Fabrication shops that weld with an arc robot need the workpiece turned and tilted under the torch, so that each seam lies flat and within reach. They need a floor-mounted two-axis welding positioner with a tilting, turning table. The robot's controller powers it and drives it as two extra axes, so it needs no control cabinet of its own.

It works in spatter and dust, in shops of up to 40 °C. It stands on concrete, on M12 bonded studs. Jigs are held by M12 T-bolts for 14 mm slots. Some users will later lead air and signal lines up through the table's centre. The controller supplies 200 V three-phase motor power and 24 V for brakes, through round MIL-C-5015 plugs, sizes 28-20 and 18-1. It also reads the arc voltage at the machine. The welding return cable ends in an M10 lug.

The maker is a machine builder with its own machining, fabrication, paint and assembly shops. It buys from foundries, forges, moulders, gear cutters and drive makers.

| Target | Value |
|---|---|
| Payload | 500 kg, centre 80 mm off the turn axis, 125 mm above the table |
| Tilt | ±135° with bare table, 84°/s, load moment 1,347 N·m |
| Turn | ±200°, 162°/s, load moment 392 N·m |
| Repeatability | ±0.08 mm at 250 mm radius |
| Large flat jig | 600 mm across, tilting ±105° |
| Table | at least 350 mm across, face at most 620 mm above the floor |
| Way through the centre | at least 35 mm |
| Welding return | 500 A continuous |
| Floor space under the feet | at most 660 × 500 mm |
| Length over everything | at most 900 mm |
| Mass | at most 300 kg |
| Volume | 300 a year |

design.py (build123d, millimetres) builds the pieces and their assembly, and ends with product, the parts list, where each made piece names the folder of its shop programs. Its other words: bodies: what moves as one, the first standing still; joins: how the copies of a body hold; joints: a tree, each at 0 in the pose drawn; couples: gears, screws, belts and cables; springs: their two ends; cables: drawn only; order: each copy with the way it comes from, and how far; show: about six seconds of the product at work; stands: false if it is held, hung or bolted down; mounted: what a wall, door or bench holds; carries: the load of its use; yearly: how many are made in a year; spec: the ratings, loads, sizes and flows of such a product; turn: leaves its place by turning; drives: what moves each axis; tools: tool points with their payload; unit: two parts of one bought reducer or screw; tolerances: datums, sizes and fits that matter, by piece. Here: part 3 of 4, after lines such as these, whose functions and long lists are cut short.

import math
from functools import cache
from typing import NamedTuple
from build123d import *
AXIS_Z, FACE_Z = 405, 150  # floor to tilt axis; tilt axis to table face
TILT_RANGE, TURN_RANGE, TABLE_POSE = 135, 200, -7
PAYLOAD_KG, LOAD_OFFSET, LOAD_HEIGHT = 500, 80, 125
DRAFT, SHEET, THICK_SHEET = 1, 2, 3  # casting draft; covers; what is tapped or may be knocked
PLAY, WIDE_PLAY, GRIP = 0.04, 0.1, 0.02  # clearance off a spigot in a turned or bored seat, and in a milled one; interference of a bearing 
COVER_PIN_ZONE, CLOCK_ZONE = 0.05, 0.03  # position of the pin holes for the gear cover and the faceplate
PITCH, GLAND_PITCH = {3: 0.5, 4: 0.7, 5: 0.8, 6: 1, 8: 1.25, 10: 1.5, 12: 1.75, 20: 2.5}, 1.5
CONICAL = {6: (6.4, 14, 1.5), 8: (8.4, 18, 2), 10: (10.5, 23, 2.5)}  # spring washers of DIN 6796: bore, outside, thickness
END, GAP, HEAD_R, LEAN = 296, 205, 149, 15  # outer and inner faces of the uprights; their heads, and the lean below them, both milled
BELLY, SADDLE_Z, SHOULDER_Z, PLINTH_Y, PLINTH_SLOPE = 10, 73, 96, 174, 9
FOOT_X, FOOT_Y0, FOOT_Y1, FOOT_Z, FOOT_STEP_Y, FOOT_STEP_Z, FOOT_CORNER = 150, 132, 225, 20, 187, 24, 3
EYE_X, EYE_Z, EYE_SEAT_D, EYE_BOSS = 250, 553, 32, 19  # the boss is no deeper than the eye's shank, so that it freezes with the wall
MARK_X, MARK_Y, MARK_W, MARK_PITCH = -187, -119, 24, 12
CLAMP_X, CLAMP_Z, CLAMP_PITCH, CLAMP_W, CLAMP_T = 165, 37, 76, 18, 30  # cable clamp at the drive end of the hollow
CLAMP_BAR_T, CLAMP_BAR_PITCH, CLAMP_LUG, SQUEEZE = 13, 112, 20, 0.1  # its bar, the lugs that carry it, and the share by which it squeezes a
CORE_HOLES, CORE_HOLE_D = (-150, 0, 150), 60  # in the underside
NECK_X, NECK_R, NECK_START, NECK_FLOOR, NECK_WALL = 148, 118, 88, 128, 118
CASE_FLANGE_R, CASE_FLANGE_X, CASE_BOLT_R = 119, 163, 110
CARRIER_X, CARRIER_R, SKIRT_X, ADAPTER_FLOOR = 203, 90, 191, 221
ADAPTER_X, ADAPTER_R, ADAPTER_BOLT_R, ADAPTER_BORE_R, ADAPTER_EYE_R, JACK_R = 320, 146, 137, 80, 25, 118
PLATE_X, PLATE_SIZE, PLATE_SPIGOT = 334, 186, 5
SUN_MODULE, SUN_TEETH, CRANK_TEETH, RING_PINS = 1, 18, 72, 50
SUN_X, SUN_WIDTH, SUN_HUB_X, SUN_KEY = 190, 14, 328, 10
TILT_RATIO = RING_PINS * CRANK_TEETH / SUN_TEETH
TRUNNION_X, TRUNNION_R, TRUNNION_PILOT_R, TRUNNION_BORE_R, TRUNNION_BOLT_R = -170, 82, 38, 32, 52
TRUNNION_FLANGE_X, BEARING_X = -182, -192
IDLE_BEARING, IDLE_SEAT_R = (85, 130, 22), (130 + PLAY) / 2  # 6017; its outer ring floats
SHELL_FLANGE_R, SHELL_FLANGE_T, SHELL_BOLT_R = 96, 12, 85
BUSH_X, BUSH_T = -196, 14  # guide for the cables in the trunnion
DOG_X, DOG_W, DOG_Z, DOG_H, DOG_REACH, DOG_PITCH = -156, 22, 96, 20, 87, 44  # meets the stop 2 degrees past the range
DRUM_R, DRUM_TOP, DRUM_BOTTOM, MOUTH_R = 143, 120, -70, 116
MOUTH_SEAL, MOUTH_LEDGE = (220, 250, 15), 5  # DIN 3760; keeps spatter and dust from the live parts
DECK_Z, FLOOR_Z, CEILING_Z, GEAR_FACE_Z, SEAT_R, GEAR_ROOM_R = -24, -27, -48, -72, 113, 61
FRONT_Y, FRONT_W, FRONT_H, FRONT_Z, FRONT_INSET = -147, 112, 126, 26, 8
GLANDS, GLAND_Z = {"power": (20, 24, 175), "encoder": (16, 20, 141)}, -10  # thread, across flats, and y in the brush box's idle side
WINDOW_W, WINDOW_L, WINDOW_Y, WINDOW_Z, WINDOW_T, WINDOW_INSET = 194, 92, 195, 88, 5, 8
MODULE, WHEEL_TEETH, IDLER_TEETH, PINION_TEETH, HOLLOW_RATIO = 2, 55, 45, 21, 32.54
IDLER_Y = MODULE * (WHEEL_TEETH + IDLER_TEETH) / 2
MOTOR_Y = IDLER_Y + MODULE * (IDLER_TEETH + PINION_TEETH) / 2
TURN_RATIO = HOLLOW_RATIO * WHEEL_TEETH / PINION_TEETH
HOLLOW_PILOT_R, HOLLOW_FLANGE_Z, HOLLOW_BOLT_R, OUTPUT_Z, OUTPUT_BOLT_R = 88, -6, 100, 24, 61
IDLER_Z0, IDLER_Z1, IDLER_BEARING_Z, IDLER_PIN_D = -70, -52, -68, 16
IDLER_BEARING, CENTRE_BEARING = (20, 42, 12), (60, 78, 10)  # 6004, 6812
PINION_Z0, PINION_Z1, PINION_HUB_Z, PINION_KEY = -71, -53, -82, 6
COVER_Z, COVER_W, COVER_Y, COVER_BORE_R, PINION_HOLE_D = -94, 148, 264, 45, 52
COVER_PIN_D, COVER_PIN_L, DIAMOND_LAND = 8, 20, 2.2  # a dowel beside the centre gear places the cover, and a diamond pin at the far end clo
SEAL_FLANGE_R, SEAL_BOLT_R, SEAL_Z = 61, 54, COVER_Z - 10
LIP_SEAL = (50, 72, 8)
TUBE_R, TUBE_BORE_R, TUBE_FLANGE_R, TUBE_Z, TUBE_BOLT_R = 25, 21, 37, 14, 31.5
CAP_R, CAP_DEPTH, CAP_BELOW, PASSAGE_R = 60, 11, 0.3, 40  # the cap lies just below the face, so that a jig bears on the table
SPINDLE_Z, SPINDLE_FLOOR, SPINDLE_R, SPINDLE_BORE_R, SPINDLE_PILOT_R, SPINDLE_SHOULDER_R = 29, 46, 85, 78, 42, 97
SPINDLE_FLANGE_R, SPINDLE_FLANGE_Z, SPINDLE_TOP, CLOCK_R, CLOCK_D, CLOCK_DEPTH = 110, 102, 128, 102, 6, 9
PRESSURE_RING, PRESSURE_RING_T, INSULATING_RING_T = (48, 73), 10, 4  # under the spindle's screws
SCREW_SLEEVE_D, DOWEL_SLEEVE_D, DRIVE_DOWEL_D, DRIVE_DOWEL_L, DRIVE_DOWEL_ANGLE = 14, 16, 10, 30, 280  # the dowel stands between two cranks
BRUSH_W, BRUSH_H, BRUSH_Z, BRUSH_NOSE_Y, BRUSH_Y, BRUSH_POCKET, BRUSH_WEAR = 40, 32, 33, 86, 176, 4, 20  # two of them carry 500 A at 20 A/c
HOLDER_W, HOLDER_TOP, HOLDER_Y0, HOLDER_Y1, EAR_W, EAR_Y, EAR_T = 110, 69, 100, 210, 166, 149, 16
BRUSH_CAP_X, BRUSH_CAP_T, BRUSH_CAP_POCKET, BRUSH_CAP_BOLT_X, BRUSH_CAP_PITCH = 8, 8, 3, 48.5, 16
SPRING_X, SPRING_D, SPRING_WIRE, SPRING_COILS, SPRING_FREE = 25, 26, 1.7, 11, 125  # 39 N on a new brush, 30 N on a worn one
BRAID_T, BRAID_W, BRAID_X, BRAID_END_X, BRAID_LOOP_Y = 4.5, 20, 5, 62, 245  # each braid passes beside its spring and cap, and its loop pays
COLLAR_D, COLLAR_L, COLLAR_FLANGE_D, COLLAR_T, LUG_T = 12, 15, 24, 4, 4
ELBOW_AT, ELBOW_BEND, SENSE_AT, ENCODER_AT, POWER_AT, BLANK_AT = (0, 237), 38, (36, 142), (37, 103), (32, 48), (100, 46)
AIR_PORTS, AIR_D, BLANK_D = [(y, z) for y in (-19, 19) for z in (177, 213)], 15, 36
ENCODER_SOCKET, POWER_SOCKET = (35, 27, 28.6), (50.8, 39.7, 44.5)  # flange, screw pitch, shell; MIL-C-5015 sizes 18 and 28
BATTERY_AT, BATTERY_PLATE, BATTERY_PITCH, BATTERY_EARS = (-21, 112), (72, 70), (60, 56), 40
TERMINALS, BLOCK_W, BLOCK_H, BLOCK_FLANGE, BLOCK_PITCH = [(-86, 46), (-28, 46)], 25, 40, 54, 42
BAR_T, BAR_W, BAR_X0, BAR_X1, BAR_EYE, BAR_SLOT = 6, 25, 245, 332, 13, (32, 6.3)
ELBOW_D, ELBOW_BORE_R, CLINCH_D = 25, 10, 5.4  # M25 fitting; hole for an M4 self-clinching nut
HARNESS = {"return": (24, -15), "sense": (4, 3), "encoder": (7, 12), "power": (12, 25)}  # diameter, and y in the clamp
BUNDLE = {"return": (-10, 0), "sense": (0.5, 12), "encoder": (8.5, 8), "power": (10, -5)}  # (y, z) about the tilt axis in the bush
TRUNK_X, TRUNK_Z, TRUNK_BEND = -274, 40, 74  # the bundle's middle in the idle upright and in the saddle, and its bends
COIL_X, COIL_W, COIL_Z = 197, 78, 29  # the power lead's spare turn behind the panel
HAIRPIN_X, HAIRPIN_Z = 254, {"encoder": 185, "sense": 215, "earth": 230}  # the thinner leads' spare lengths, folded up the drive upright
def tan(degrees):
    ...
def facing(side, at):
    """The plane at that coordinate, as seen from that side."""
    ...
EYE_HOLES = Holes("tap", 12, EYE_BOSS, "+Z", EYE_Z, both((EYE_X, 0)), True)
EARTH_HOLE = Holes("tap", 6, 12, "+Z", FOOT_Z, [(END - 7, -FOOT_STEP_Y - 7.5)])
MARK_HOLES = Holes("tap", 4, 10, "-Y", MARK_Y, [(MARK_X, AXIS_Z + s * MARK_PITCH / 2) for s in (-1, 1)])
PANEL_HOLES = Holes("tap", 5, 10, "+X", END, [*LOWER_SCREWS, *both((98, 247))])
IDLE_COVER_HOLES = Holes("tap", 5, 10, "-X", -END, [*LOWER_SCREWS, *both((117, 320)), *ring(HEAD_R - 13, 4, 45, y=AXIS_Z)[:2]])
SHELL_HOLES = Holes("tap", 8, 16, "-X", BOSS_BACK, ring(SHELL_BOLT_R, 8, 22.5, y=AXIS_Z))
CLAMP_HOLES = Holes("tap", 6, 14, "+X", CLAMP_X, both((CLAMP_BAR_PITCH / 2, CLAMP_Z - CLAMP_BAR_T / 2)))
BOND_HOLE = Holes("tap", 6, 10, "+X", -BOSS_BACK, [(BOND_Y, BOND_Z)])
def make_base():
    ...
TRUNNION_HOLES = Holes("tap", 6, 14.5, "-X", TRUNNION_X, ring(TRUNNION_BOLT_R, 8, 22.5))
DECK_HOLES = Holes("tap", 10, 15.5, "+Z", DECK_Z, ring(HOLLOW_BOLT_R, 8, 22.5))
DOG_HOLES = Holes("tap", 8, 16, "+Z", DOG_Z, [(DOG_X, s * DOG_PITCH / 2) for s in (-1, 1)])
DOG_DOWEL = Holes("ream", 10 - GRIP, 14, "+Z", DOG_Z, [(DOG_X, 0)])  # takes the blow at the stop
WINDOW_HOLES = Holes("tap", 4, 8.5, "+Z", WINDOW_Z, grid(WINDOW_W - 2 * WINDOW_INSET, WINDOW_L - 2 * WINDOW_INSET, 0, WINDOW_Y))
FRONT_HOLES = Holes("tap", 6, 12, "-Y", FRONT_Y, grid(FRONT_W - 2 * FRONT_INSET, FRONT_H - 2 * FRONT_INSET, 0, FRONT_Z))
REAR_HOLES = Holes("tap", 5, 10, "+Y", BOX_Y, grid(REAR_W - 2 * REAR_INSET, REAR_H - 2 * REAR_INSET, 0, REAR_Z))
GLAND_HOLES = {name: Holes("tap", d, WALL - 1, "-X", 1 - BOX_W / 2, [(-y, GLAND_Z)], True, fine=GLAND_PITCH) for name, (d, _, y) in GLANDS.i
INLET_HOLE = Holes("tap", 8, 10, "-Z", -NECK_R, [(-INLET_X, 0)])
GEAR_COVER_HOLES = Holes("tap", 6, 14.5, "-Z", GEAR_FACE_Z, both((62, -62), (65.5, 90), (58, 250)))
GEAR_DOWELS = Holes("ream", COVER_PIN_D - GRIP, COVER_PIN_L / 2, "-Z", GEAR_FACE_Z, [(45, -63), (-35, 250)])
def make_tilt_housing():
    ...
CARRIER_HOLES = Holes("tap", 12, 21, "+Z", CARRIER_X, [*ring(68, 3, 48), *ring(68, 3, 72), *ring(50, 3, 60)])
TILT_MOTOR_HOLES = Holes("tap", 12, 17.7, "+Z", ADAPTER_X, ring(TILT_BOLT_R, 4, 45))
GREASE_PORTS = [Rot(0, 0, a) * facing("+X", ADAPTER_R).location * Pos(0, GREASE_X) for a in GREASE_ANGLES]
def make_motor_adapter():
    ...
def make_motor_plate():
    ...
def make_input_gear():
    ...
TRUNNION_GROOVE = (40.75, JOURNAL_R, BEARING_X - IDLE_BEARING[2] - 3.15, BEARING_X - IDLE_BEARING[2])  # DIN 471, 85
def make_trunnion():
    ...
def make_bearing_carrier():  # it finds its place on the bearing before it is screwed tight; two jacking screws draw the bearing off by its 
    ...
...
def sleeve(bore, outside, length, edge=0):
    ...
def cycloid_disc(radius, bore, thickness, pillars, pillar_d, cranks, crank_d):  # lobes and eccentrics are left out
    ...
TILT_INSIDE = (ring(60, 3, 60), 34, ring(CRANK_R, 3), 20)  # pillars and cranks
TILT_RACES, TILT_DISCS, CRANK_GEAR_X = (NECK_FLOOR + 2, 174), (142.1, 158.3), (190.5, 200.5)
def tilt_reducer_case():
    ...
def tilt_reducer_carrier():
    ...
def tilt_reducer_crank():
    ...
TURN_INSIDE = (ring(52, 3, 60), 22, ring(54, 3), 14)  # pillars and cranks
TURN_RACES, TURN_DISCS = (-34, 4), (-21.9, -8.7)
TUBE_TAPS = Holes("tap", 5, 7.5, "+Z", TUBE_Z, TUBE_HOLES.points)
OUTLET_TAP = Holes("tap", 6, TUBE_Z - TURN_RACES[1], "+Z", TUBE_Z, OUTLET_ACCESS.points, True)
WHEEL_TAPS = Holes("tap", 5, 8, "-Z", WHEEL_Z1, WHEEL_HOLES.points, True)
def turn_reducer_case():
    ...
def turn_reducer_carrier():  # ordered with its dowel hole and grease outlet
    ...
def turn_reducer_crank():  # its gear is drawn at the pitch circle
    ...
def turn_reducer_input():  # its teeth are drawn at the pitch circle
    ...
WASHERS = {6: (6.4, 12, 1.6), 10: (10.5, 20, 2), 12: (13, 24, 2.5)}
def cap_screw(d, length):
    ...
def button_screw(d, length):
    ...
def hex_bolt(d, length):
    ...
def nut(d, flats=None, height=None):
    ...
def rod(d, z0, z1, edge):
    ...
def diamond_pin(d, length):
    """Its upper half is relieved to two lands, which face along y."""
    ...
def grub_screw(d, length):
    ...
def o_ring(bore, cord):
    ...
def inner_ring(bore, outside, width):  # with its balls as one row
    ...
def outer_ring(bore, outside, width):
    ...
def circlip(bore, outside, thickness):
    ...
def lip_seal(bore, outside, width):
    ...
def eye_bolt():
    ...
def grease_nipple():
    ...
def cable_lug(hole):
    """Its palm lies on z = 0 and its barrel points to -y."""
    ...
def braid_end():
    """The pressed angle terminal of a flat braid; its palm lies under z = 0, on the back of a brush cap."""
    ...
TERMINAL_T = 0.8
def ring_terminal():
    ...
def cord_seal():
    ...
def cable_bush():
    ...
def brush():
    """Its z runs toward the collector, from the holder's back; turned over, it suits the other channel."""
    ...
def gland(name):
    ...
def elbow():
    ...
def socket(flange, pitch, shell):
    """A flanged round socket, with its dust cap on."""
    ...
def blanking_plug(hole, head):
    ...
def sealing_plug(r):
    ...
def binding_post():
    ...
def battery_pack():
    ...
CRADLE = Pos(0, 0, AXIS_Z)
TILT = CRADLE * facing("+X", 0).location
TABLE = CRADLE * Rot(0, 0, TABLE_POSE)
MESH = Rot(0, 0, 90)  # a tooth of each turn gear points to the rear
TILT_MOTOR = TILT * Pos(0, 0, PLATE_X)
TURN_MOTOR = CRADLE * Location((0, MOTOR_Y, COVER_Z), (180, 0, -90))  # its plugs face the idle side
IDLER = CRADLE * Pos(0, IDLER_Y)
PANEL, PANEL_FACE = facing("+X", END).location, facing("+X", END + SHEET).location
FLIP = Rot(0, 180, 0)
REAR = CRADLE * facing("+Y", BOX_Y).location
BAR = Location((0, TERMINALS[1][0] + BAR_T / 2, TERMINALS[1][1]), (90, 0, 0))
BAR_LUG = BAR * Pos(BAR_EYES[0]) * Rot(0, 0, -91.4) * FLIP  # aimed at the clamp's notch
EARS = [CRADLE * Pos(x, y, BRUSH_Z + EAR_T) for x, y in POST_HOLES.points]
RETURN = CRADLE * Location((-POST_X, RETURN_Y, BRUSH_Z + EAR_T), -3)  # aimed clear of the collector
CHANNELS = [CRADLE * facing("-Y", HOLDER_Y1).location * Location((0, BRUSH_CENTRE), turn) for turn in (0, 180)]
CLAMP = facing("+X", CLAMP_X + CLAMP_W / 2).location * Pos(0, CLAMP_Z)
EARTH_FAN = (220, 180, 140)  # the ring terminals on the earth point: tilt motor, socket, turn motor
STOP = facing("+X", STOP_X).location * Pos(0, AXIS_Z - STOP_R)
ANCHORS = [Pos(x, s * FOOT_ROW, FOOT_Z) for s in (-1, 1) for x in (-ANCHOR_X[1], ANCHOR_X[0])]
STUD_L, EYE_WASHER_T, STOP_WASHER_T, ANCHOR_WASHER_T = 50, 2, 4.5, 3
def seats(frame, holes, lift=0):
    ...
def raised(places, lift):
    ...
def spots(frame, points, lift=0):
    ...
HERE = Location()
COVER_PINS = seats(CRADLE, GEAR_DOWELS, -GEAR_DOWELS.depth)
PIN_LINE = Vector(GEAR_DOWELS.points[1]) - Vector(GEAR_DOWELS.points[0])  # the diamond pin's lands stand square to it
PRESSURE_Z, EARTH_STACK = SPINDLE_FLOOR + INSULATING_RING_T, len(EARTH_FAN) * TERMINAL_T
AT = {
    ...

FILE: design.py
    "Tilt motor screw": seats(TILT, TILT_MOTOR_HOLES, PLATE_X - ADAPTER_X + TILT_SERVO.flange),
    "Tilt reducer bearing": [TILT * Pos(0, 0, x) for x in TILT_RACES],
    "Tilt reducer disc": [TILT * Pos(0, 0, x) for x in TILT_DISCS],
    "Tilt reducer crank": [TILT * Location((x, y), 180 / CRANK_TEETH) for x, y in TILT_INSIDE[2]],
    "Trunnion screw": seats(CRADLE, TRUNNION_HOLES, TRUNNION_X - TRUNNION_FLANGE_X),
    "Dog screw": seats(CRADLE, DOG_HOLES, DOG_H - DOG_SCREW_HOLES.sink[1]),
    "Mark screw": seats(HERE, MARK_HOLES, THICK_SHEET),
    "Bearing carrier screw": seats(HERE, SHELL_HOLES, SHELL_FLANGE_T),
    "Clamp washer": seats(CLAMP, CLAMP_SCREW_HOLES),
    "Clamp screw": seats(CLAMP, CLAMP_SCREW_HOLES, WASHERS[6][2]),
    "Clamp bar screw": seats(HERE, CLAMP_HOLES, CLAMP_W),
    "Turn reducer bearing": [CRADLE * Pos(0, 0, z) for z in TURN_RACES],
    "Turn reducer disc": [TABLE * Pos(0, 0, z) for z in TURN_DISCS],
    "Turn reducer crank": spots(TABLE, TURN_INSIDE[2]),
    "Deck screw": seats(CRADLE, DECK_HOLES, HOLLOW_FLANGE_Z - DECK_Z),
    "Wheel screw": seats(CRADLE * MESH, WHEEL_HOLES, -WHEEL_HOLES.sink[1]),
    "Gear cover screw": seats(CRADLE, GEAR_COVER_HOLES, GEAR_COVER_T),
    "Seal housing screw": seats(CRADLE, SEAL_FLANGE_HOLES),
    "Turn motor screw": seats(CRADLE, TURN_MOTOR_HOLES, TURN_SERVO.flange),
    "Tube screw": seats(TABLE, TUBE_HOLES),
    "Spindle dowel": seats(TABLE, OUTPUT_DOWEL, -OUTPUT_DOWEL.depth),
    "Dowel sleeve": spots(TABLE, OUTPUT_DOWEL.points, SPINDLE_Z),
    "Screw sleeve": spots(TABLE, OUTPUT_HOLES.points, SPINDLE_Z),
    "Spindle washer": spots(TABLE, OUTPUT_HOLES.points, PRESSURE_Z + PRESSURE_RING_T),
    "Spindle screw": spots(TABLE, OUTPUT_HOLES.points, PRESSURE_Z + PRESSURE_RING_T + CONICAL[10][2]),
    "Insulating collar": EARS,
    "Collar washer": raised(EARS, COLLAR_T),
    "Holder screw": raised(EARS, COLLAR_T + CONICAL[8][2]),
    "Brush": CHANNELS,
    "Brush spring": [place * Pos(SPRING_X, 0, -BRUSH_CAP_POCKET) for place in CHANNELS],
    "Brush cap": CHANNELS,
    "Brush lug": raised(CHANNELS, -BRUSH_CAP_T),
    "Brush cap washer": seats(CRADLE, BRUSH_CAP_HOLES, BRUSH_CAP_T + LUG_T),
    "Brush cap screw": seats(CRADLE, BRUSH_CAP_HOLES, BRUSH_CAP_T + LUG_T + CONICAL[6][2]),
    "Table screw": seats(TABLE, TABLE_BOLT_HOLES, -TABLE_BOLT_HOLES.sink[1]),
    "Front cover screw": seats(CRADLE, FRONT_HOLES, SHEET),

    "Rear cover screw": seats(CRADLE, REAR_HOLES, SHEET),
    "Window screw": seats(CRADLE, WINDOW_HOLES, WINDOW_T),
    "Grease nipple": [*seats(CRADLE, INLET_HOLE), seats(CRADLE, GREASE_HOLES)[0]],
    "Grease plug": [*[TILT * port for port in GREASE_PORTS], seats(CRADLE, GREASE_HOLES)[1]],
    "Idle cover screw": seats(HERE, IDLE_COVER_HOLES, SHEET),
    "Panel screw": seats(HERE, PANEL_HOLES, SHEET),
    "Terminal block": spots(facing("+X", 0).location, TERMINALS),
    "Block screw": spots(PANEL_FACE, BLOCK_SCREWS),
    "Terminal bolt": [BAR * Pos(BAR_EYES[0], 0, -LUG_T) * FLIP, BAR * Pos(BAR_EYES[1]) * FLIP],
    "Terminal washer": [BAR * Pos(x, 0, BAR_T) for x in BAR_EYES],
    "Terminal nut": [BAR * Pos(x, 0, BAR_T + WASHERS[10][2]) for x in BAR_EYES],
    "Socket screw": spots(PANEL_FACE, SOCKET_SCREWS, 3),
    "Socket nut": [place * FLIP for place in spots(PANEL, SOCKET_SCREWS)],
    "Clinch nut": [place * FLIP for place in spots(PANEL, BATTERY_PLATE_SCREWS)],
    "Air port plug": spots(PANEL_FACE, AIR_PORTS),
    "Battery plate screw": spots(PANEL_FACE, BATTERY_PLATE_SCREWS, THICK_SHEET),
    "Battery screw": [place * FLIP for place in spots(PANEL_FACE, BATTERY_HOLES.points, -3)],
    "Core plug": [Pos(x, 0, BELLY) for x in CORE_HOLES],
    "Earth terminal": [BOND_HOLE.places(k * TERMINAL_T)[0] * Rot(0, 0, turn) for k, turn in enumerate(EARTH_FAN)],
    "Earth washer": [*EARTH_HOLE.places(), *BOND_HOLE.places(EARTH_STACK)],
    "Earth screw": [*EARTH_HOLE.places(WASHERS[6][2]), *BOND_HOLE.places(EARTH_STACK + WASHERS[6][2])],
    "Collector screw": seats(TABLE, COLLECTOR_SCREW_HOLES, -COLLECTOR_SCREW_HOLES.sink[1]),
    "Eye washer": EYE_HOLES.places(),
    "Lifting eye": [place * Rot(0, 0, 110) for place in EYE_HOLES.places(EYE_WASHER_T)],
    "Anchor stud": raised(ANCHORS, STUD_L - FOOT_Z),
    "Anchor washer": ANCHORS,
    "Anchor nut": raised(ANCHORS, ANCHOR_WASHER_T),
}


def each(name, piece):
    return [place * piece for place in AT[name]]


if __name__ == "__main__":
    washer, centre_inner, centre_outer = sleeve(*WASHERS[10]), inner_ring(*CENTRE_BEARING), outer_ring(*CENTRE_BEARING)
    assembly = Compound(children=[
        HERE * make_base(),  # Base-1
        *each("Anchor stud", rod(12, -STUD_L, 0, 0.6)),  # Anchor stud
        *each("Anchor washer", sleeve(13, 28, ANCHOR_WASHER_T)),  # Anchor washer
        *each("Anchor nut", nut(12)),  # Anchor nut
        *each("Core plug", sealing_plug(CORE_HOLE_D / 2)),  # Core plug
        *each("Earth terminal", ring_terminal()),  # Earth terminal
        *each("Earth washer", sleeve(*WASHERS[6])),  # Earth washer
        *each("Earth screw", hex_bolt(6, 12)),  # Earth screw
        *each("Eye washer", sleeve(12.5, EYE_SEAT_D - 0.5, EYE_WASHER_T)),  # Eye washer
        *each("Lifting eye", eye_bolt()),  # Lifting eye
        STOP * sleeve(20.2, 30.6, STOP_WASHER_T),  # Stop washer-1
        STOP * Pos(0, 0, STOP_WASHER_T) * cap_screw(20, 40),  # Stop screw-1
        Location((MARK_CORNER, MARK_Y, AXIS_Z), (-90, 0, 0)) * make_zero_mark(),  # Zero mark-1
        *each("Mark screw", button_screw(4, 10)),  # Mark screw
        CLAMP * make_clamp_bar(),  # Clamp bar-1
        *each("Clamp bar screw", cap_screw(6, 30)),  # Clamp bar screw
        CLAMP * make_cable_clamp(),  # Cable clamp-1
        *each("Clamp washer", sleeve(*WASHERS[6])),  # Clamp washer
        *each("Clamp screw", cap_screw(6, 40)),  # Clamp screw
        facing("-X", -END).location * make_idle_cover(),  # Idle cover-1
        *each("Idle cover screw", button_screw(5, 10)),  # Idle cover screw
        PANEL * make_connector_panel(),  # Connector panel-1
        *each("Panel screw", button_screw(5, 10)),  # Panel screw
        *each("Terminal block", make_terminal_block()),  # Terminal block
        *each("Block screw", button_screw(5, 12)),  # Block screw
        BAR * make_terminal_bar(),  # Terminal bar-1
        AT["Terminal block"][1] * BLOCK_PIN[0].places()[0] * cap_screw(4, 25),  # Bar screw-1
        BAR_LUG * cable_lug(10.5),  # Terminal lug-1
        *each("Terminal bolt", hex_bolt(10, 25)),  # Terminal bolt
        *each("Terminal washer", washer),  # Terminal washer
        *each("Terminal nut", nut(10)),  # Terminal nut
        PANEL_FACE * Pos(*POWER_AT) * socket(*POWER_SOCKET),  # Power socket-1
        PANEL_FACE * Pos(*ENCODER_AT) * socket(*ENCODER_SOCKET),  # Encoder socket-1
        *each("Socket screw", cap_screw(3, 8)),  # Socket screw
        *each("Socket nut", nut(3)),  # Socket nut
        *each("Clinch nut", turned((2, -0.9), (CLINCH_D / 2, -0.9), (CLINCH_D / 2, 0), (3.95, 0), (3.95, 2), (2, 2))),  # Clinch nut
        PANEL_FACE * Pos(*SENSE_AT) * binding_post(),  # Sensing terminal-1
        PANEL * Pos(*SENSE_AT) * FLIP * nut(8),  # Sensing terminal nut-1
        PANEL_FACE * Pos(*ELBOW_AT) * elbow(),  # Cable elbow-1
        PANEL * Pos(*ELBOW_AT) * FLIP * nut(ELBOW_D, 29, 5),  # Elbow nut-1
        *each("Air port plug", blanking_plug(AIR_D, 22)),  # Air port plug
        PANEL_FACE * Pos(*BLANK_AT) * blanking_plug(BLANK_D, 44),  # Signal port plug-1
        PANEL_FACE * make_battery_plate(),  # Battery plate-1
        *each("Battery plate screw", button_screw(4, 8)),  # Battery plate screw
        PANEL_FACE * Pos(*BATTERY_AT) * FLIP * battery_pack(),  # Encoder battery-1
        *each("Battery screw", cap_screw(3, 6)),  # Battery screw
        TILT * make_motor_adapter(),  # Motor adapter-1
        *each("Adapter screw", cap_screw(8, 40)),  # Adapter screw
        *each("Carrier screw", cap_screw(12, 35)),  # Carrier screw
        TILT * Pos(0, 0, CARRIER_X - 1) * o_ring(174, 2.5),  # Carrier O-ring-1
        TILT * make_motor_plate(),  # Motor plate-1
        TILT * Pos(0, 0, ADAPTER_X - 1) * o_ring(160, 2.5),  # Plate O-ring-1
        TILT_MOTOR * Pos(0, 0, 1) * o_ring(115, 2.5),  # Tilt motor O-ring-1
        TILT_MOTOR * servo_stator(TILT_SERVO, MOTOR_EYES),  # Tilt motor stator-1
        TILT_MOTOR * servo_rotor(TILT_SERVO),  # Tilt motor rotor-1
        TILT_MOTOR * servo_brake(TILT_SERVO),  # Tilt motor brake-1
        TILT_MOTOR * servo_encoder(TILT_SERVO),  # Tilt motor encoder-1
        *each("Tilt motor screw", cap_screw(12, 45)),  # Tilt motor screw
        TILT_MOTOR * servo_key(TILT_SERVO),  # Tilt motor key-1
        TILT * make_input_gear(),  # Input gear-1
        TILT * Pos(0, 0, SUN_X) * FLIP * cap_screw(8, 80),  # Draw bolt-1
        TILT * tilt_reducer_case(),  # Tilt reducer case-1
        TILT * tilt_reducer_carrier(),  # Tilt reducer carrier-1
        *each("Tilt reducer bearing", sleeve(156.1, 184, 12)),  # Tilt reducer bearing
        *each("Tilt reducer disc", cycloid_disc(85, 24, 15.6, *TILT_INSIDE)),  # Tilt reducer disc
        *each("Tilt reducer crank", tilt_reducer_crank()),  # Tilt reducer crank
        TILT * Pos(0, 0, NECK_X + 1) * o_ring(200, 2.5),  # Tilt case O-ring-1
        *each("Case screw", cap_screw(8, 30)),  # Case screw
        CRADLE * make_tilt_housing(),  # Tilt housing-1
        TILT * make_trunnion(),  # Trunnion-1
        *each("Trunnion screw", cap_screw(6, 25)),  # Trunnion screw
        TILT * make_bearing_carrier(),  # Bearing carrier-1
        *each("Bearing carrier screw", cap_screw(8, 25)),  # Bearing carrier screw
        TILT * Pos(0, 0, BEARING_X) * FLIP * inner_ring(*IDLE_BEARING),  # Idle bearing inner-1
        TILT * Pos(0, 0, BEARING_X) * FLIP * outer_ring(*IDLE_BEARING),  # Idle bearing outer-1
        TILT * Pos(0, 0, TRUNNION_GROOVE[3]) * FLIP * circlip(2 * TRUNNION_GROOVE[0], 95, 3),  # Trunnion circlip-1
        TILT * Pos(0, 0, BUSH_X) * cable_bush(),  # Cable bush-1
        CRADLE * Pos(DOG_X, 0, DOG_Z) * make_stop_dog(),  # Stop dog-1
        CRADLE * Pos(DOG_X, 0, DOG_Z - DOG_DOWEL.depth) * rod(10, 0, 30, 1),  # Dog dowel-1
        *each("Dog screw", cap_screw(8, 25)),  # Dog screw
        CRADLE * facing("-Y", FRONT_Y).location * make_front_cover(),  # Front cover-1
        *each("Front cover screw", button_screw(6, 12)),  # Front cover screw
        REAR * make_rear_cover(),  # Rear cover-1
        *each("Rear cover screw", button_screw(5, 10)),  # Rear cover screw
        CRADLE * GLAND_HOLES["power"].places()[0] * gland("power"),  # Power gland-1
        CRADLE * GLAND_HOLES["encoder"].places()[0] * gland("encoder"),  # Cable gland-1
        CRADLE * Pos(0, 0, DRUM_TOP) * FLIP * lip_seal(*MOUTH_SEAL),  # Table seal-1
        CRADLE * Pos(0, 0, WINDOW_Z) * make_wear_window(),  # Wear window-1
        *each("Window screw", button_screw(4, 12)),  # Window screw
        CRADLE * turn_reducer_case(),  # Turn reducer case-1
        TABLE * turn_reducer_carrier(),  # Turn reducer carrier-1
        *each("Turn reducer bearing", sleeve(140.1, 160, 12)),  # Turn reducer bearing
        *each("Turn reducer disc", cycloid_disc(75, 68, 12.6, *TURN_INSIDE)),  # Turn reducer disc
        *each("Turn reducer crank", turn_reducer_crank()),  # Turn reducer crank
        CRADLE * MESH * turn_reducer_input(),  # Turn reducer input-1
        CRADLE * Pos(0, 0, TURN_RACES[0]) * sleeve(CENTRE_BEARING[0] + 0.1, *CENTRE_BEARING[1:]),  # Turn reducer input bearing-1
        CRADLE * Pos(0, 0, DECK_Z + 1) * o_ring(176, 2.5),  # Turn case O-ring-1
        *each("Deck screw", cap_screw(10, 30)),  # Deck screw
        CRADLE * MESH * make_centre_wheel(),  # Centre wheel-1
        *each("Wheel screw", cap_screw(5, 16)),  # Wheel screw
        CRADLE * make_gear_cover(),  # Gear cover-1
        COVER_PINS[0] * rod(COVER_PIN_D, 0, COVER_PIN_L, 0.8),  # Gear cover dowel-1
        COVER_PINS[1] * Rot(0, 0, PIN_LINE.get_angle(Vector(1, 0))) * diamond_pin(COVER_PIN_D, COVER_PIN_L),  # Gear cover diamond pin-1
        *each("Gear cover screw", cap_screw(6, 35)),  # Gear cover screw
        CRADLE * Pos(0, 0, GEAR_FACE_Z - CORD_GROOVE[1] / 2) * cord_seal(),  # Gear cover seal-1
        *each("Grease nipple", grease_nipple()),  # Grease nipple
        *each("Grease plug", grub_screw(8, 10)),  # Grease plug
        CRADLE * make_seal_housing(),  # Seal housing-1
        *each("Seal housing screw", cap_screw(6, 20)),  # Seal housing screw
        CRADLE * Pos(0, 0, COVER_Z + 1) * o_ring(90, 2.5),  # Seal housing O-ring-1
        CRADLE * Pos(0, 0, SEAL_Z + 2) * lip_seal(*LIP_SEAL),  # Lip seal-1
        CRADLE * Pos(0, 0, CENTRE_BEARING_Z) * centre_inner,  # Centre bearing inner-1
        CRADLE * Pos(0, 0, CENTRE_BEARING_Z) * centre_outer,  # Centre bearing outer-1
        IDLER * make_idler_pin(),  # Idler pin-1
        IDLER * MESH * make_idler(),  # Idler-1
        IDLER * Pos(0, 0, IDLER_BEARING_Z) * sleeve(IDLER_BEARING[0], 27, IDLER_BEARING[2], 0.3),  # Idler bearing inner-1
        IDLER * Pos(0, 0, IDLER_BEARING_Z) * sleeve(27.5, *IDLER_BEARING[1:], 0.3),  # Idler bearing outer-1
        IDLER * Pos(0, 0, IDLER_CLIP_Z) * circlip(37, 2 * IDLER_GROOVE[1], 1.75),  # Idler circlip-1
        IDLER * Pos(0, 0, IDLER_CLIP_Z) * circlip(2 * PIN_GROOVE[0], 24, 1.2),  # Pin circlip-1
        TURN_MOTOR * Pos(0, 0, 1) * o_ring(110, 2.5),  # Turn motor O-ring-1
        TURN_MOTOR * servo_stator(TURN_SERVO),  # Turn motor stator-1
        TURN_MOTOR * servo_rotor(TURN_SERVO),  # Turn motor rotor-1
        TURN_MOTOR * servo_brake(TURN_SERVO),  # Turn motor brake-1
        TURN_MOTOR * servo_encoder(TURN_SERVO),  # Turn motor encoder-1
        *each("Turn motor screw", cap_screw(8, 25)),  # Turn motor screw
        TURN_MOTOR * servo_key(TURN_SERVO),  # Turn motor key-1
        CRADLE * Pos(0, MOTOR_Y) * MESH * make_pinion(),  # Pinion-1
        CRADLE * Pos(0, MOTOR_Y, PINION_Z1) * make_pinion_washer(),  # Pinion washer-1
        CRADLE * Pos(0, MOTOR_Y, PINION_Z1 + WASHER_T) * cap_screw(6, 16),  # Pinion screw-1
        TABLE * make_centre_tube(),  # Centre tube-1
        TABLE * Pos(0, 0, TUBE_Z - 0.8) * o_ring(50, 2),  # Tube O-ring-1
        *each("Tube screw", cap_screw(5, 12)),  # Tube screw
        TABLE * Pos(0, 0, TUBE_SECTION[0][1]) * sealing_plug(TUBE_BORE_R),  # Tube plug-1
        TABLE * OUTLET_TAP.places()[0] * grub_screw(6, 8),  # Outlet plug-1
        *each("Spindle dowel", rod(DRIVE_DOWEL_D, 0, DRIVE_DOWEL_L, 1)),  # Spindle dowel
        TABLE * make_insulating_plate(),  # Insulating plate-1
        TABLE * make_spindle(),  # Spindle-1
        TABLE * make_collector_ring(),  # Collector ring-1
        *each("Collector screw", cap_screw(5, 50)),  # Collector screw
        *each("Dowel sleeve", make_dowel_sleeve()),  # Dowel sleeve
        *each("Screw sleeve", make_screw_sleeve()),  # Screw sleeve
        TABLE * Pos(0, 0, SPINDLE_FLOOR) * make_insulating_ring(),  # Insulating ring-1
        TABLE * Pos(0, 0, PRESSURE_Z) * make_pressure_ring(),  # Pressure ring-1
        *each("Spindle washer", sleeve(*CONICAL[10])),  # Spindle washer
        *each("Spindle screw", cap_screw(10, 50)),  # Spindle screw
        TABLE * Pos(CLOCK_R, 0, SPINDLE_TOP - CLOCK_DEPTH) * rod(CLOCK_D, 0, 16, 0.6),  # Table dowel-1
        TABLE * make_faceplate(),  # Faceplate-1
        *each("Table screw", cap_screw(8, 30)),  # Table screw
        TABLE * Pos(0, 0, FACE_Z - CAP_DEPTH) * make_centre_cap(),  # Centre cap-1
        TABLE * Pos(0, 0, FACE_Z - CAP_DEPTH + sum(CAP_RING_GROOVE[2:]) / 2) * o_ring(2 * CAP_RING_GROOVE[0], 2.5),  # Cap O-ring-1
        CRADLE * make_brush_insulator(),  # Brush insulator-1
        CRADLE * make_brush_holder(),  # Brush holder-1
        *each("Insulating collar", make_insulating_collar()),  # Insulating collar
        *each("Collar washer", sleeve(*CONICAL[8])),  # Collar washer
        *each("Holder screw", cap_screw(8, 55)),  # Holder screw
        RETURN * cable_lug(10.5),  # Return lug-1
        RETURN * Pos(0, 0, LUG_T) * sleeve(*CONICAL[10]),  # Return washer-1
        RETURN * Pos(0, 0, LUG_T + CONICAL[10][2]) * cap_screw(10, 20),  # Return screw-1
        *each("Brush", brush()),  # Brush
        *each("Brush spring", make_brush_spring()),  # Brush spring
        *each("Brush cap", make_brush_cap()),  # Brush cap
        *each("Brush lug", braid_end()),  # Brush lug
        *each("Brush cap washer", sleeve(*CONICAL[6])),  # Brush cap washer
        *each("Brush cap screw", cap_screw(6, 25)),  # Brush cap screw
    ])


# ================================================================ Product


def made(name, material, finish):
    return {name: {"folder": name.lower().replace(" ", "_"), "material": material, "finish": finish}}


def bought(name, what, finish=None, material=None, **more):
    return {name: {"bought": what, **({"finish": finish} if finish else {}), **({"material": material} if material else {}), **more}}


def thread(male, d, pitch, z0, z1):
    return [{"male": male, "d": d, "pitch": pitch, "from": [0, 0, z0], "to": [0, 0, z1]}]


def copies(*names):
    """Every copy of these pieces; a name that ends in a number stands for itself."""
    return [copy for name in names for copy in ([name] if name[-1].isdigit() else [f"{name}-{k + 1}" for k in range(len(AT.get(name, [0])))])]


def put(way, travel, *names):
    return {"put": [n for name in names for n in ([name] if name[0] == "@" else copies(name))], "from": way, "travel": travel}


def group(name, first, *steps):
    return {"group": name, "steps": [{"put": copies(*first)}, *steps]}


def placed(zone, datums, *bores):
    """A drawing's datums, and the bores whose axes lie within that zone of their places."""
    return {"datums": [list(point) for point in datums], "features": [{"at": list(point), "position": zone} for point in bores]}


def in_holes(holes, depth):
    return [place.position for place in holes.places(-depth)]


def cable(d, finish, *corners):
    """A cable through corners (body, x, y, z), bent to a little over three diameters, or to a radius that follows z."""
    points, through = [Vector(*c[1:4]) for c in corners], []
    for k, (corner, p) in enumerate(zip(corners, points)):
        into, out = (p - points[k - 1] if k else points[1] - p).normalized(), (points[k + 1] - p if k < len(points) - 1 else p - points[k - 1]).normalized()
        leg = (corner[4] if len(corner) > 4 else 3.2 * d) * tan(into.get_angle(out) / 2)
        through += [[corner[0], [round(v, 1) for v in at], [round(v, 3) for v in way]] for at, way in (((p - into * leg, into), (p + out * leg, out)) if leg > 0.5 else ((p, out),))]
    return {"d": d, "finish": finish, "through": through}


def on_base(*points):
    return [("base", *p) for p in points]


def on_cradle(*points):
    return [("cradle", x, y, AXIS_Z + z, *bend) for x, y, z, *bend in points]


def in_clamp(name, x):
    d, y = HARNESS[name]
    return x, y, CLAMP_Z + (1 - SQUEEZE) * d / 2


def trunk(name):
    """Through the clamp, along the saddle, up the idle upright and into the trunnion's bush: 0.8 m, which the tilt twists by 170 degrees a metre."""
    y, out = BUNDLE[name]
    bend, low = TRUNK_BEND + out, TRUNK_Z - out
    return on_base(in_clamp(name, CLAMP_X - 20), (0, y, low), (TRUNK_X - out, y, low, bend), (TRUNK_X - out, y, AXIS_Z + out, bend)) + on_cradle((BUSH_X, y, out))


def in_drum(name, x, *corners):
    """Straight from the bush as far as x, then round the turn reducer into the brush box."""
    return on_cradle((x, *BUNDLE[name]), *corners)


def at_return_lug(*points):
    return [("cradle", *(RETURN * Pos(x, y, z)).position, *bend) for x, y, z, *bend in points]


def spare_turn():
    """From the power socket, once round above the floor of the hollow, to the clamp."""
    near, y, z = in_clamp("power", COIL_X + COIL_W)
    return on_base((END - 14, y, POWER_AT[1] - 11), (HAIRPIN_X, y, COIL_Z), (COIL_X, y, COIL_Z), (COIL_X, y + COIL_W, COIL_Z), (near, y + COIL_W, z), (near, y, z))


def hairpin(name, x, y, z):
    """From a corner behind the panel up the drive upright, and down again to the clamp."""
    foot, top = in_clamp(name, HAIRPIN_X), HAIRPIN_Z[name]
    return on_base((x, y, z), (x, y, top), (*foot[:2], top), foot, in_clamp(name, CLAMP_X))


def turn_motor_lead(name, side, inside, out):
    """From x = inside through its gland as far as x = out, and down to the motor."""
    y, plug = GLANDS[name][2], (MOTOR_Y + side * PLUG_X, COVER_Z - TURN_SERVO.plug)
    return on_cradle((inside, y, GLAND_Z), (out, y, GLAND_Z), (out, *plug), (-TURN_SERVO.frame / 2 - PLUG_OUT, *plug))


def braid(side):
    return on_cradle(*[(side * x, y, BRUSH_CENTRE) for x, y in ((BRAID_X, BRUSH_Y), (BRAID_X, BRAID_LOOP_Y), (BRAID_END_X, BRAID_LOOP_Y), (BRAID_END_X, HOLDER_Y1 + BRUSH_CAP_T + LUG_T))])


def earth_lead(k, y, z):
    """From behind the power socket up the drive upright, and down to its ring terminal on the earth point."""
    tail, barrel = [tuple((AT["Earth terminal"][k] * Pos(0, -r, 2.8)).position) for r in (34, 13)]
    top = HAIRPIN_Z["earth"]
    return on_base((END - 16, y, z), (268, y, z), (HAIRPIN_X, tail[1], 85), (HAIRPIN_X, tail[1], top), (*tail[:2], top), tail, barrel)


def tilt_motor_lead(socket_at, side, y):
    x = PLATE_X + TILT_SERVO.plug
    return on_base((END - 14, *socket_at), (240, *socket_at), (240, y, ELBOW_AT[1]), (x, y, ELBOW_AT[1]), (x, side * PLUG_X, AXIS_Z - TILT_SERVO.frame / 2 - PLUG_OUT))


def battery_lead(dz):
    pack, pin = (BATTERY_AT[0], BATTERY_AT[1] + dz), (ENCODER_AT[0] - 8, ENCODER_AT[1] + dz)
    return on_base((END + SHEET - 18, *pack), (262, *pack), (262, *pin), (END - 14, *pin))


UP, DOWN, RIGHT, LEFT, FRONT, BACK = [0, 0, 1], [0, 0, -1], [1, 0, 0], [-1, 0, 0], [0, -1, 0], [0, 1, 0]
WHITE, BLACK, ZINC, STEEL, LAMINATE, DARK = "#f1f2ef paint", "#17161c paint", "zinc steel", "steel", "#8a6a3a plastic", "blackened steel"
TILT_MOTOR_NAME = "AC servo motor 200 V 2.8 kW, 9 N m, 3000 rpm, 180 frame, with oil seal, 24 V brake and absolute encoder"
TURN_MOTOR_NAME = "AC servo motor 200 V 1.5 kW, 7.2 N m, 3000 rpm top, 130 frame, with oil seal, 24 V brake and absolute encoder"
TILT_REDUCER_NAME = "cycloidal reducer 1600 N m, 238 flange, three cranks, 50 pins"
TURN_REDUCER_NAME = "hollow cycloidal reducer 490 N m, 222 flange, 32.54:1"
TILT_MOTOR_PARTS, TURN_MOTOR_PARTS = [[f"{axis} motor {part}" for part in ("stator", "rotor", "brake", "encoder")] for axis in ("Tilt", "Turn")]
TILT_REDUCER_PARTS = [f"Tilt reducer {part}" for part in ("case", "carrier", "bearing", "disc", "crank")]
TURN_REDUCER_PARTS = [f"Turn reducer {part}" for part in ("case", "carrier", "bearing", "disc", "crank", "input", "input bearing")]
# Cap screws are class 12.9. Those in the drives and the table are set with thread locker, and the grease plugs and nipples with thread sealant.
SCREWS = {"Stop screw": "ISO4762 M20x40", "Mark screw": "ISO7380 M4x10", "Clamp screw": "ISO4762 M6x40", "Idle cover screw": "ISO7380 M5x10", "Panel screw": "ISO7380 M5x10",
          "Bar screw": "ISO4762 M4x25", "Socket screw": "ISO4762 M3x8", "Battery screw": "ISO4762 M3x6", "Adapter screw": "ISO4762 M8x40", "Carrier screw": "ISO4762 M12x35",
          "Tilt motor screw": "ISO4762 M12x45", "Draw bolt": "ISO4762 M8x80", "Case screw": "ISO4762 M8x30", "Trunnion screw": "ISO4762 M6x25", "Dog screw": "ISO4762 M8x25",
          "Front cover screw": "ISO7380 M6x12", "Rear cover screw": "ISO7380 M5x10", "Window screw": "ISO7380 M4x12", "Deck screw": "ISO4762 M10x30", "Wheel screw": "ISO4762 M5x16",
          "Gear cover screw": "ISO4762 M6x35", "Grease plug": "ISO4026 M8x10", "Seal housing screw": "ISO4762 M6x20", "Turn motor screw": "ISO4762 M8x25", "Pinion screw": "ISO4762 M6x16",
          "Tube screw": "ISO4762 M5x12", "Spindle screw": "ISO4762 M10x50", "Table screw": "ISO4762 M8x30", "Holder screw": "ISO4762 M8x55", "Return screw": "ISO4762 M10x20",
          "Brush cap screw": "ISO4762 M6x25", "Collector screw": "ISO4762 M5x50", "Bearing carrier screw": "ISO4762 M8x25", "Clamp bar screw": "ISO4762 M6x30", "Outlet plug": "ISO4026 M6x8",
          "Anchor stud": "ROD M12x50"}
PLATED = {"Anchor nut": "ISO4032 M12", "Earth washer": "ISO7089 M6", "Clamp washer": "ISO7089 M6", "Earth screw": "ISO4017 M6x12", "Block screw": "ISO7380 M5x12", "Terminal bolt": "ISO4017 M10x25",
          "Terminal washer": "ISO7089 M10", "Terminal nut": "ISO4032 M10", "Sensing terminal nut": "ISO4032 M8", "Battery plate screw": "ISO7380 M4x8",
          "Socket nut": "ISO4032 M3", "Clinch nut": "CLINCH M4"}
STANDARD = {"Carrier O-ring": "ORING 174x2.5", "Plate O-ring": "ORING 160x2.5", "Tilt motor O-ring": "ORING 115x2.5", "Tilt case O-ring": "ORING 200x2.5", "Turn case O-ring": "ORING 176x2.5",
            "Seal housing O-ring": "ORING 90x2.5", "Turn motor O-ring": "ORING 110x2.5", "Tube O-ring": "ORING 50x2", "Gear cover dowel": "ISO2338 8x20", "Table dowel": "ISO2338 6x16",
            "Cap O-ring": "ORING 116x2.5", "Idler bearing inner": "BEARING 6004", "Idler bearing outer": "BEARING 6004"}
SPRING_WASHERS = {"Spindle washer": (10, 6.5), "Return washer": (10, 6.5), "Collar washer": (8, 3.1), "Brush cap washer": (6, 1.4)}  # thread and grams; drawn pressed flat
LOAD_AT = [LOAD_OFFSET, 0, AXIS_Z + FACE_Z + LOAD_HEIGHT]
BRUSH_LEVEL = AXIS_Z + BRUSH_CENTRE

product = {
    "name": "Two-axis welding positioner, 500 kg",
    "yearly": 300,
    "pieces": {
        **made("Base", "cast iron", WHITE), **made("Tilt housing", "cast iron", WHITE), **made("Motor adapter", "cast iron", BLACK),
        **made("Motor plate", "mild steel S235", DARK), **made("Input gear", "case-hardening steel 16MnCr5", STEEL), **made("Trunnion", "steel C45", STEEL),
        **made("Stop dog", "steel C45", WHITE), **made("Zero mark", "steel DC01", BLACK), **made("Gear cover", "mild steel S235", WHITE),

        **made("Seal housing", "steel C45", DARK), **made("Centre wheel", "case-hardening steel 16MnCr5", STEEL), **made("Idler", "case-hardening steel 16MnCr5", STEEL),
        **made("Pinion", "case-hardening steel 16MnCr5", STEEL), **made("Idler pin", "steel C45", STEEL), **made("Pinion washer", "steel C45", STEEL),
        **made("Centre tube", "steel C45", DARK), **made("Insulating plate", "phenolic laminate", LAMINATE), **made("Insulating collar", "phenolic laminate", LAMINATE),
        **made("Spindle", "cast iron", "cast iron"), **made("Collector ring", "phosphor bronze", "bronze"), **made("Faceplate", "mild steel S235", "#a9a055 zinc steel"),
        **made("Centre cap", "mild steel S235", ZINC), **made("Brush holder", "brass C360", "brass"), **made("Brush insulator", "phenolic laminate", LAMINATE),
        **made("Brush cap", "brass C360", "brass"), **made("Brush spring", "stainless steel 304", "stainless steel"), **made("Terminal block", "phenolic laminate", "black plastic"),
        **made("Terminal bar", "copper", "tin"), **made("Cable clamp", "acetal (POM)", "black plastic"), **made("Front cover", "steel DC01", WHITE),
        **made("Rear cover", "steel DC01", WHITE), **made("Wear window", "PC V0", "clear"), **made("Idle cover", "steel DC01", WHITE),
        **made("Connector panel", "steel DC01", WHITE), **made("Battery plate", "steel DC01", WHITE), **made("Bearing carrier", "steel C45", DARK),
        **made("Pressure ring", "mild steel S235", DARK), **made("Insulating ring", "phenolic laminate", LAMINATE), **made("Screw sleeve", "phenolic laminate", LAMINATE),
        **made("Dowel sleeve", "phenolic laminate", LAMINATE), **made("Clamp bar", "mild steel S235", DARK),
        **{name: {"bought": what, "finish": DARK} for name, what in SCREWS.items()},
        **{name: {"bought": what, "finish": ZINC} for name, what in PLATED.items()},
        **{name: {"bought": what} for name, what in STANDARD.items()},
        **{name: {"bought": f"conical spring washer DIN 6796 {d}", "finish": DARK, "material": "spring steel", "grams": grams} for name, (d, grams) in SPRING_WASHERS.items()},
        **bought("Tilt motor stator", TILT_MOTOR_NAME, BLACK, "steel", grams=11000), **bought("Tilt motor rotor", TILT_MOTOR_NAME, STEEL, "steel", grams=4800, threads=TILT_SERVO.end_hole.threads()),
        **bought("Tilt motor brake", TILT_MOTOR_NAME, BLACK, "steel", grams=3600), **bought("Tilt motor encoder", TILT_MOTOR_NAME, BLACK, "aluminium", grams=400),
        **bought("Turn motor stator", TURN_MOTOR_NAME, BLACK, "steel", grams=4600), **bought("Turn motor rotor", TURN_MOTOR_NAME, STEEL, "steel", grams=1900, threads=TURN_SERVO.end_hole.threads()),
        **bought("Turn motor brake", TURN_MOTOR_NAME, BLACK, "steel", grams=1600), **bought("Turn motor encoder", TURN_MOTOR_NAME, BLACK, "aluminium", grams=250),
        **bought("Tilt reducer case", TILT_REDUCER_NAME, BLACK, "steel", grams=4600), **bought("Tilt reducer carrier", TILT_REDUCER_NAME, DARK, "steel", grams=5600, threads=CARRIER_HOLES.threads()),
        **bought("Tilt reducer bearing", TILT_REDUCER_NAME, STEEL, "steel", grams=600), **bought("Tilt reducer disc", TILT_REDUCER_NAME, STEEL, "steel", grams=2000),
        **bought("Tilt reducer crank", TILT_REDUCER_NAME, STEEL, "steel", grams=480),
        **bought("Turn reducer case", TURN_REDUCER_NAME, DARK, "steel", grams=4900), **bought("Turn reducer carrier", TURN_REDUCER_NAME, STEEL, "steel", grams=3100, threads=OUTPUT_HOLES.threads() + TUBE_TAPS.threads() + OUTLET_TAP.threads()),
        **bought("Turn reducer bearing", TURN_REDUCER_NAME, STEEL, "steel", grams=400), **bought("Turn reducer disc", TURN_REDUCER_NAME, STEEL, "steel", grams=1150),
        **bought("Turn reducer crank", TURN_REDUCER_NAME, STEEL, "steel", grams=180), **bought("Turn reducer input", TURN_REDUCER_NAME, STEEL, "steel", grams=500, threads=WHEEL_TAPS.threads()),
        **bought("Turn reducer input bearing", TURN_REDUCER_NAME, STEEL, "steel", grams=110),
        **bought("Idle bearing inner", "ball bearing 6017-2RS C3, 85 x 130 x 22", STEEL, "steel", grams=330), **bought("Idle bearing outer", "ball bearing 6017-2RS C3, 85 x 130 x 22", STEEL, "steel", grams=570),
        **bought("Centre bearing inner", "ball bearing 6812, 60 x 78 x 10", STEEL, "steel", grams=40), **bought("Centre bearing outer", "ball bearing 6812, 60 x 78 x 10", STEEL, "steel", grams=70),
        **bought("Trunnion circlip", "circlip DIN 471 85 x 3", DARK, "spring steel", grams=36), **bought("Pin circlip", "circlip DIN 471 20 x 1.2", DARK, "spring steel", grams=1.3),
        **bought("Idler circlip", "circlip DIN 472 42 x 1.75", DARK, "spring steel", grams=5.4),
        **bought("Tilt motor key", "parallel key DIN 6885 A 10 x 8 x 60", STEEL, "steel", grams=36), **bought("Turn motor key", "parallel key DIN 6885 A 6 x 6 x 20", STEEL, "steel", grams=5),
        **bought("Dog dowel", "hardened dowel pin ISO 8734 10 x 30", STEEL, "steel", grams=18), **bought("Spindle dowel", "hardened dowel pin ISO 8734 10 x 30", STEEL, "steel", grams=18),
        **bought("Gear cover diamond pin", "hardened diamond locating pin 8 x 20, head g6, lands 2.2", STEEL, "steel", grams=7),
        **bought("Gear cover seal", "NBR round cord 2.5 mm, vulcanised to a loop", "black rubber", "rubber NBR", grams=4),
        **bought("Cable bush", "slit four-hole cable grommet for a 64 mm bore", "black rubber", "rubber NBR", grams=50),
        **bought("Core plug", "sealing plug for a 60 mm hole", "black rubber", "rubber NBR", grams=10), **bought("Earth terminal", "ring terminal 2.5 mm2, M6", "tin", "copper", grams=2),
        **bought("Lip seal", "radial shaft seal 50 x 72 x 8", "black rubber", "rubber NBR", grams=30), **bought("Tube plug", "sealing plug for a 42 mm hole", "black rubber", "rubber NBR", grams=6),
        **bought("Table seal", "radial shaft seal 220 x 250 x 15, rubber-covered", "black rubber", "rubber NBR", grams=250),
        **bought("Lifting eye", "eye bolt DIN 580 M12", ZINC, "steel", grams=180, threads=thread(True, 12, 1.75, 0, -20.5)),
        **bought("Eye washer", "fibre washer 12.5 x 31.5 x 2", "#1f6b3a plastic", "phenolic laminate", grams=2),
        **bought("Anchor washer", "washer DIN 6340 13 x 28 x 3", ZINC, "steel", grams=11), **bought("Stop washer", "lock washer DIN 7980 20", ZINC, "steel", grams=14),
        **bought("Grease nipple", "grease nipple DIN 71412 M8", ZINC, "steel", grams=5, threads=thread(True, 8, 1.25, 0, -7)),
        **bought("Brush", "copper-graphite earthing brush 40 x 32 x 90, 250 A, with sleeved braid", "#7a5540 paint", "copper graphite", grams=550),
        **bought("Brush lug", "pressed angle terminal of the brush's 70 mm2 flat braid, two M6 holes", "tin", "copper", grams=32), **bought("Return lug", "narrow-palm tubular cable lug 185 mm2, M10", "tin", "copper", grams=80),
        **bought("Terminal lug", "narrow-palm tubular cable lug 185 mm2, M10", "tin", "copper", grams=80),
        **bought("Power socket", "round socket MIL-C-5015 28-20, 10 contacts of 23 A and 4 of 13 A, 500 V, keyed, with cap", BLACK, "aluminium", grams=115),
        **bought("Encoder socket", "round socket MIL-C-5015 18-1, 10 contacts, keyed, with cap", BLACK, "aluminium", grams=45),
        **bought("Sensing terminal", "insulated binding post M8, 120 V 10 A", "black plastic", "PA6", grams=12, threads=thread(True, 8, 1.25, 0, -14)),
        **bought("Cable elbow", "elbow cable fitting M25 x 1.5, 20 bore, with a two-hole insert", "black plastic", "PA6", grams=22, threads=thread(True, ELBOW_D, 1.5, 0, -9)),
        **bought("Elbow nut", "gland lock nut M25 x 1.5", "black plastic", "PA6", grams=3, threads=thread(False, ELBOW_D, 1.5, 0, 5)),
        **bought("Cable gland", "cable gland M16 x 1.5 for 5 to 10 mm", "black plastic", "PA6", grams=7, threads=thread(True, GLANDS["encoder"][0], GLAND_PITCH, 0, -9)),
        **bought("Power gland", "cable gland M20 x 1.5 for 7 to 13 mm", "black plastic", "PA6", grams=11, threads=thread(True, GLANDS["power"][0], GLAND_PITCH, 0, -9)),
        **bought("Air port plug", "blind grommet for a 15 mm hole", "black rubber", "rubber NBR", grams=2), **bought("Signal port plug", "blind grommet for a 36 mm hole", "black rubber", "rubber NBR", grams=9),
        **bought("Encoder battery", "encoder backup battery pack 3.6 V, two primary cells, fused, with plug", "black plastic", "ABS", grams=45),
    },
    # The brushes slide in their holder as they wear, and the reducers' discs orbit and the turn cranks spin; each is listed with what carries it
    "bodies": {
        "base": ["Base-1"],
        "cradle": copies("Tilt housing", "Tilt reducer case", "Tilt reducer bearing", "Tilt case O-ring", "Case screw", "Trunnion", "Trunnion screw", "Idle bearing inner", "Trunnion circlip",
                         "Cable bush", "Stop dog", "Dog dowel", "Dog screw", "Front cover", "Front cover screw", "Rear cover", "Rear cover screw", "Cable gland", "Power gland", "Wear window", "Window screw",
                         "Turn reducer case", "Turn reducer bearing", "Turn case O-ring", "Deck screw", "Gear cover", "Gear cover seal", "Gear cover dowel", "Gear cover diamond pin", "Gear cover screw",
                         "Grease nipple", "Grease plug-3", "Seal housing", "Seal housing screw", "Seal housing O-ring", "Lip seal", "Centre bearing outer", "Idler pin", "Idler bearing inner", "Pin circlip",
                         "Turn motor O-ring", "Turn motor stator", "Turn motor brake", "Turn motor encoder", "Turn motor screw", "Brush insulator", "Brush holder", "Brush lug", "Return lug",
                         "Return washer", "Return screw", "Insulating collar", "Collar washer", "Holder screw", "Brush", "Brush spring", "Brush cap", "Brush cap washer", "Brush cap screw", "Table seal"),
        "table": copies("Faceplate", "Table screw", "Table dowel", "Centre cap", "Cap O-ring", "Spindle", "Collector ring", "Collector screw", "Spindle screw", "Spindle washer", "Spindle dowel",
                        "Pressure ring", "Insulating ring", "Screw sleeve", "Dowel sleeve", "Insulating plate", "Centre tube", "Tube O-ring", "Tube screw", "Tube plug", "Outlet plug",
                        "Turn reducer carrier", "Turn reducer disc", "Turn reducer crank", "Turn reducer input bearing"),
        "tilt rotor": copies("Tilt motor rotor", "Tilt motor key", "Input gear", "Draw bolt"),
        **{f"crank {k}": [f"Tilt reducer crank-{k}"] for k in (1, 2, 3)},
        "centre gear": copies("Turn reducer input", "Centre wheel", "Wheel screw", "Centre bearing inner"),
        "idler": copies("Idler", "Idler bearing outer", "Idler circlip"),
        "turn rotor": copies("Turn motor rotor", "Turn motor key", "Pinion", "Pinion washer", "Pinion screw"),
    },
    "joins": [
        *[[dowel, "Turn reducer carrier-1", "press"] for dowel in copies("Spindle dowel")], *[[bush, "Spindle-1", "press"] for bush in copies("Dowel sleeve")],
        ["Table seal-1", "Tilt housing-1", "press"], ["Tube plug-1", "Centre tube-1", "press"], ["Cap O-ring-1", "Faceplate-1", "press"],
        ["Idler pin-1", "Gear cover-1", "press"], ["Table dowel-1", "Spindle-1", "press"], ["Lip seal-1", "Seal housing-1", "press"],
        ["Idle bearing inner-1", "Trunnion-1", "press"], ["Idler bearing outer-1", "Idler-1", "press"],
        *[[dowel, "Tilt housing-1", "press"] for dowel in copies("Gear cover dowel", "Gear cover diamond pin", "Dog dowel")],
        ["Cable bush-1", "Trunnion-1", "press"], *[[plug, "Base-1", "press"] for plug in copies("Core plug")], *[[clinch, "Connector panel-1", "press"] for clinch in copies("Clinch nut")],
        *[[plug, "Connector panel-1", "snap"] for plug in copies("Air port plug", "Signal port plug")],
        ["Trunnion circlip-1", "Trunnion-1", "snap"], ["Pin circlip-1", "Idler pin-1", "snap"], ["Idler circlip-1", "Idler-1", "snap"],  # sprung in with pliers
    ],
    "tolerances": {
        "Gear cover": placed(COVER_PIN_ZONE, [(0, COVER_Y - 5, GEAR_FACE_Z), (COVER_BORE_R, 0, GEAR_FACE_Z - 5)], *in_holes(GEAR_DOWELS, -5)),
        "Tilt housing": placed(COVER_PIN_ZONE, [(0, COVER_Y - 5, GEAR_FACE_Z), (HOLLOW_PILOT_R, 0, DECK_Z - 5)], *in_holes(GEAR_DOWELS, 5)),
        "Spindle": placed(CLOCK_ZONE, [(0, CLOCK_R, SPINDLE_TOP), (SPINDLE_FLANGE_R - PLAY / 2, 0, SPINDLE_TOP - 5)], *in_holes(CLOCK_HOLE, -5)),
        "Faceplate": placed(CLOCK_ZONE, [(0, CLOCK_R, SPINDLE_TOP), (SPINDLE_FLANGE_R, 0, SPINDLE_TOP - 1)], *in_holes(CLOCK_HOLE, 5)),
    },
    # The ranges are the bare table's. A round jig 600 across tilts 105 degrees each way once the lifting eyes and their washers are out.
    "joints": [
        {"name": "tilt", "type": "hinge", "on": "base", "moves": "cradle", "at": [0, 0, AXIS_Z], "axis": RIGHT, "range": [-TILT_RANGE, TILT_RANGE]},
        {"name": "turn", "type": "hinge", "on": "cradle", "moves": "table", "at": [0, 0, AXIS_Z], "axis": UP, "range": [-TURN_RANGE - TABLE_POSE, TURN_RANGE - TABLE_POSE]},
        {"name": "tilt rotor", "type": "hinge", "on": "base", "moves": "tilt rotor", "at": [PLATE_X, 0, AXIS_Z], "axis": RIGHT},
        *[{"name": f"crank {k + 1}", "type": "hinge", "on": "base", "moves": f"crank {k + 1}", "at": [CASE_FLANGE_X, y, AXIS_Z + z], "axis": RIGHT} for k, (y, z) in enumerate(TILT_INSIDE[2])],
        {"name": "centre gear", "type": "hinge", "on": "cradle", "moves": "centre gear", "at": [0, 0, AXIS_Z + GEAR_FACE_Z], "axis": UP},
        {"name": "idler", "type": "hinge", "on": "cradle", "moves": "idler", "at": [0, IDLER_Y, AXIS_Z + IDLER_CLIP_Z], "axis": UP},
        {"name": "turn rotor", "type": "hinge", "on": "cradle", "moves": "turn rotor", "at": [0, MOTOR_Y, AXIS_Z + COVER_Z], "axis": UP},
    ],
    "couples": [
        {"follows": "crank 1", "drive": "tilt", "ratio": RING_PINS, "between": ["Tilt reducer crank-1", "Tilt reducer case-1"], "unit": True},
        {"follows": "tilt rotor", "drive": "crank 1", "ratio": -CRANK_TEETH / SUN_TEETH, "between": ["Input gear-1", "Tilt reducer crank-1"]},
        *[{"follows": f"crank {k}", "drive": "tilt rotor", "ratio": -SUN_TEETH / CRANK_TEETH, "between": [f"Tilt reducer crank-{k}", "Input gear-1"]} for k in (2, 3)],
        {"follows": "centre gear", "drive": "turn", "ratio": HOLLOW_RATIO, "between": ["Turn reducer input-1", "Turn reducer crank-1"], "unit": True},
        {"follows": "idler", "drive": "centre gear", "ratio": -WHEEL_TEETH / IDLER_TEETH, "between": ["Idler-1", "Centre wheel-1"]},
        {"follows": "turn rotor", "drive": "idler", "ratio": -IDLER_TEETH / PINION_TEETH, "between": ["Pinion-1", "Idler-1"]},
    ],
    "drives": [
        {"joint": "tilt", "by": ["Tilt motor stator-1", "Tilt motor rotor-1"], "rated": round(9 * TILT_RATIO * 0.85), "peak": 4000, "speed": 84, "brake": True},
        {"joint": "turn", "by": ["Turn motor stator-1", "Turn motor rotor-1"], "rated": round(7.2 * TURN_RATIO * 0.8), "peak": 1225, "speed": 162, "brake": True},
    ],
    # Tilted 90 degrees, the payload and the table put 1440 N m on the turn reducer's main bearings, about their middle.
    "tools": [{"on": "Faceplate-1", "at": LOAD_AT, "payload_kg": PAYLOAD_KG}],
    "springs": [{"copy": name, "from": ["cradle", [x, BRUSH_Y - BRUSH_POCKET, BRUSH_LEVEL]], "to": ["cradle", [x, HOLDER_Y1 + BRUSH_CAP_POCKET, BRUSH_LEVEL]]}
                for name, x in zip(copies("Brush spring"), (SPRING_X, -SPRING_X))],
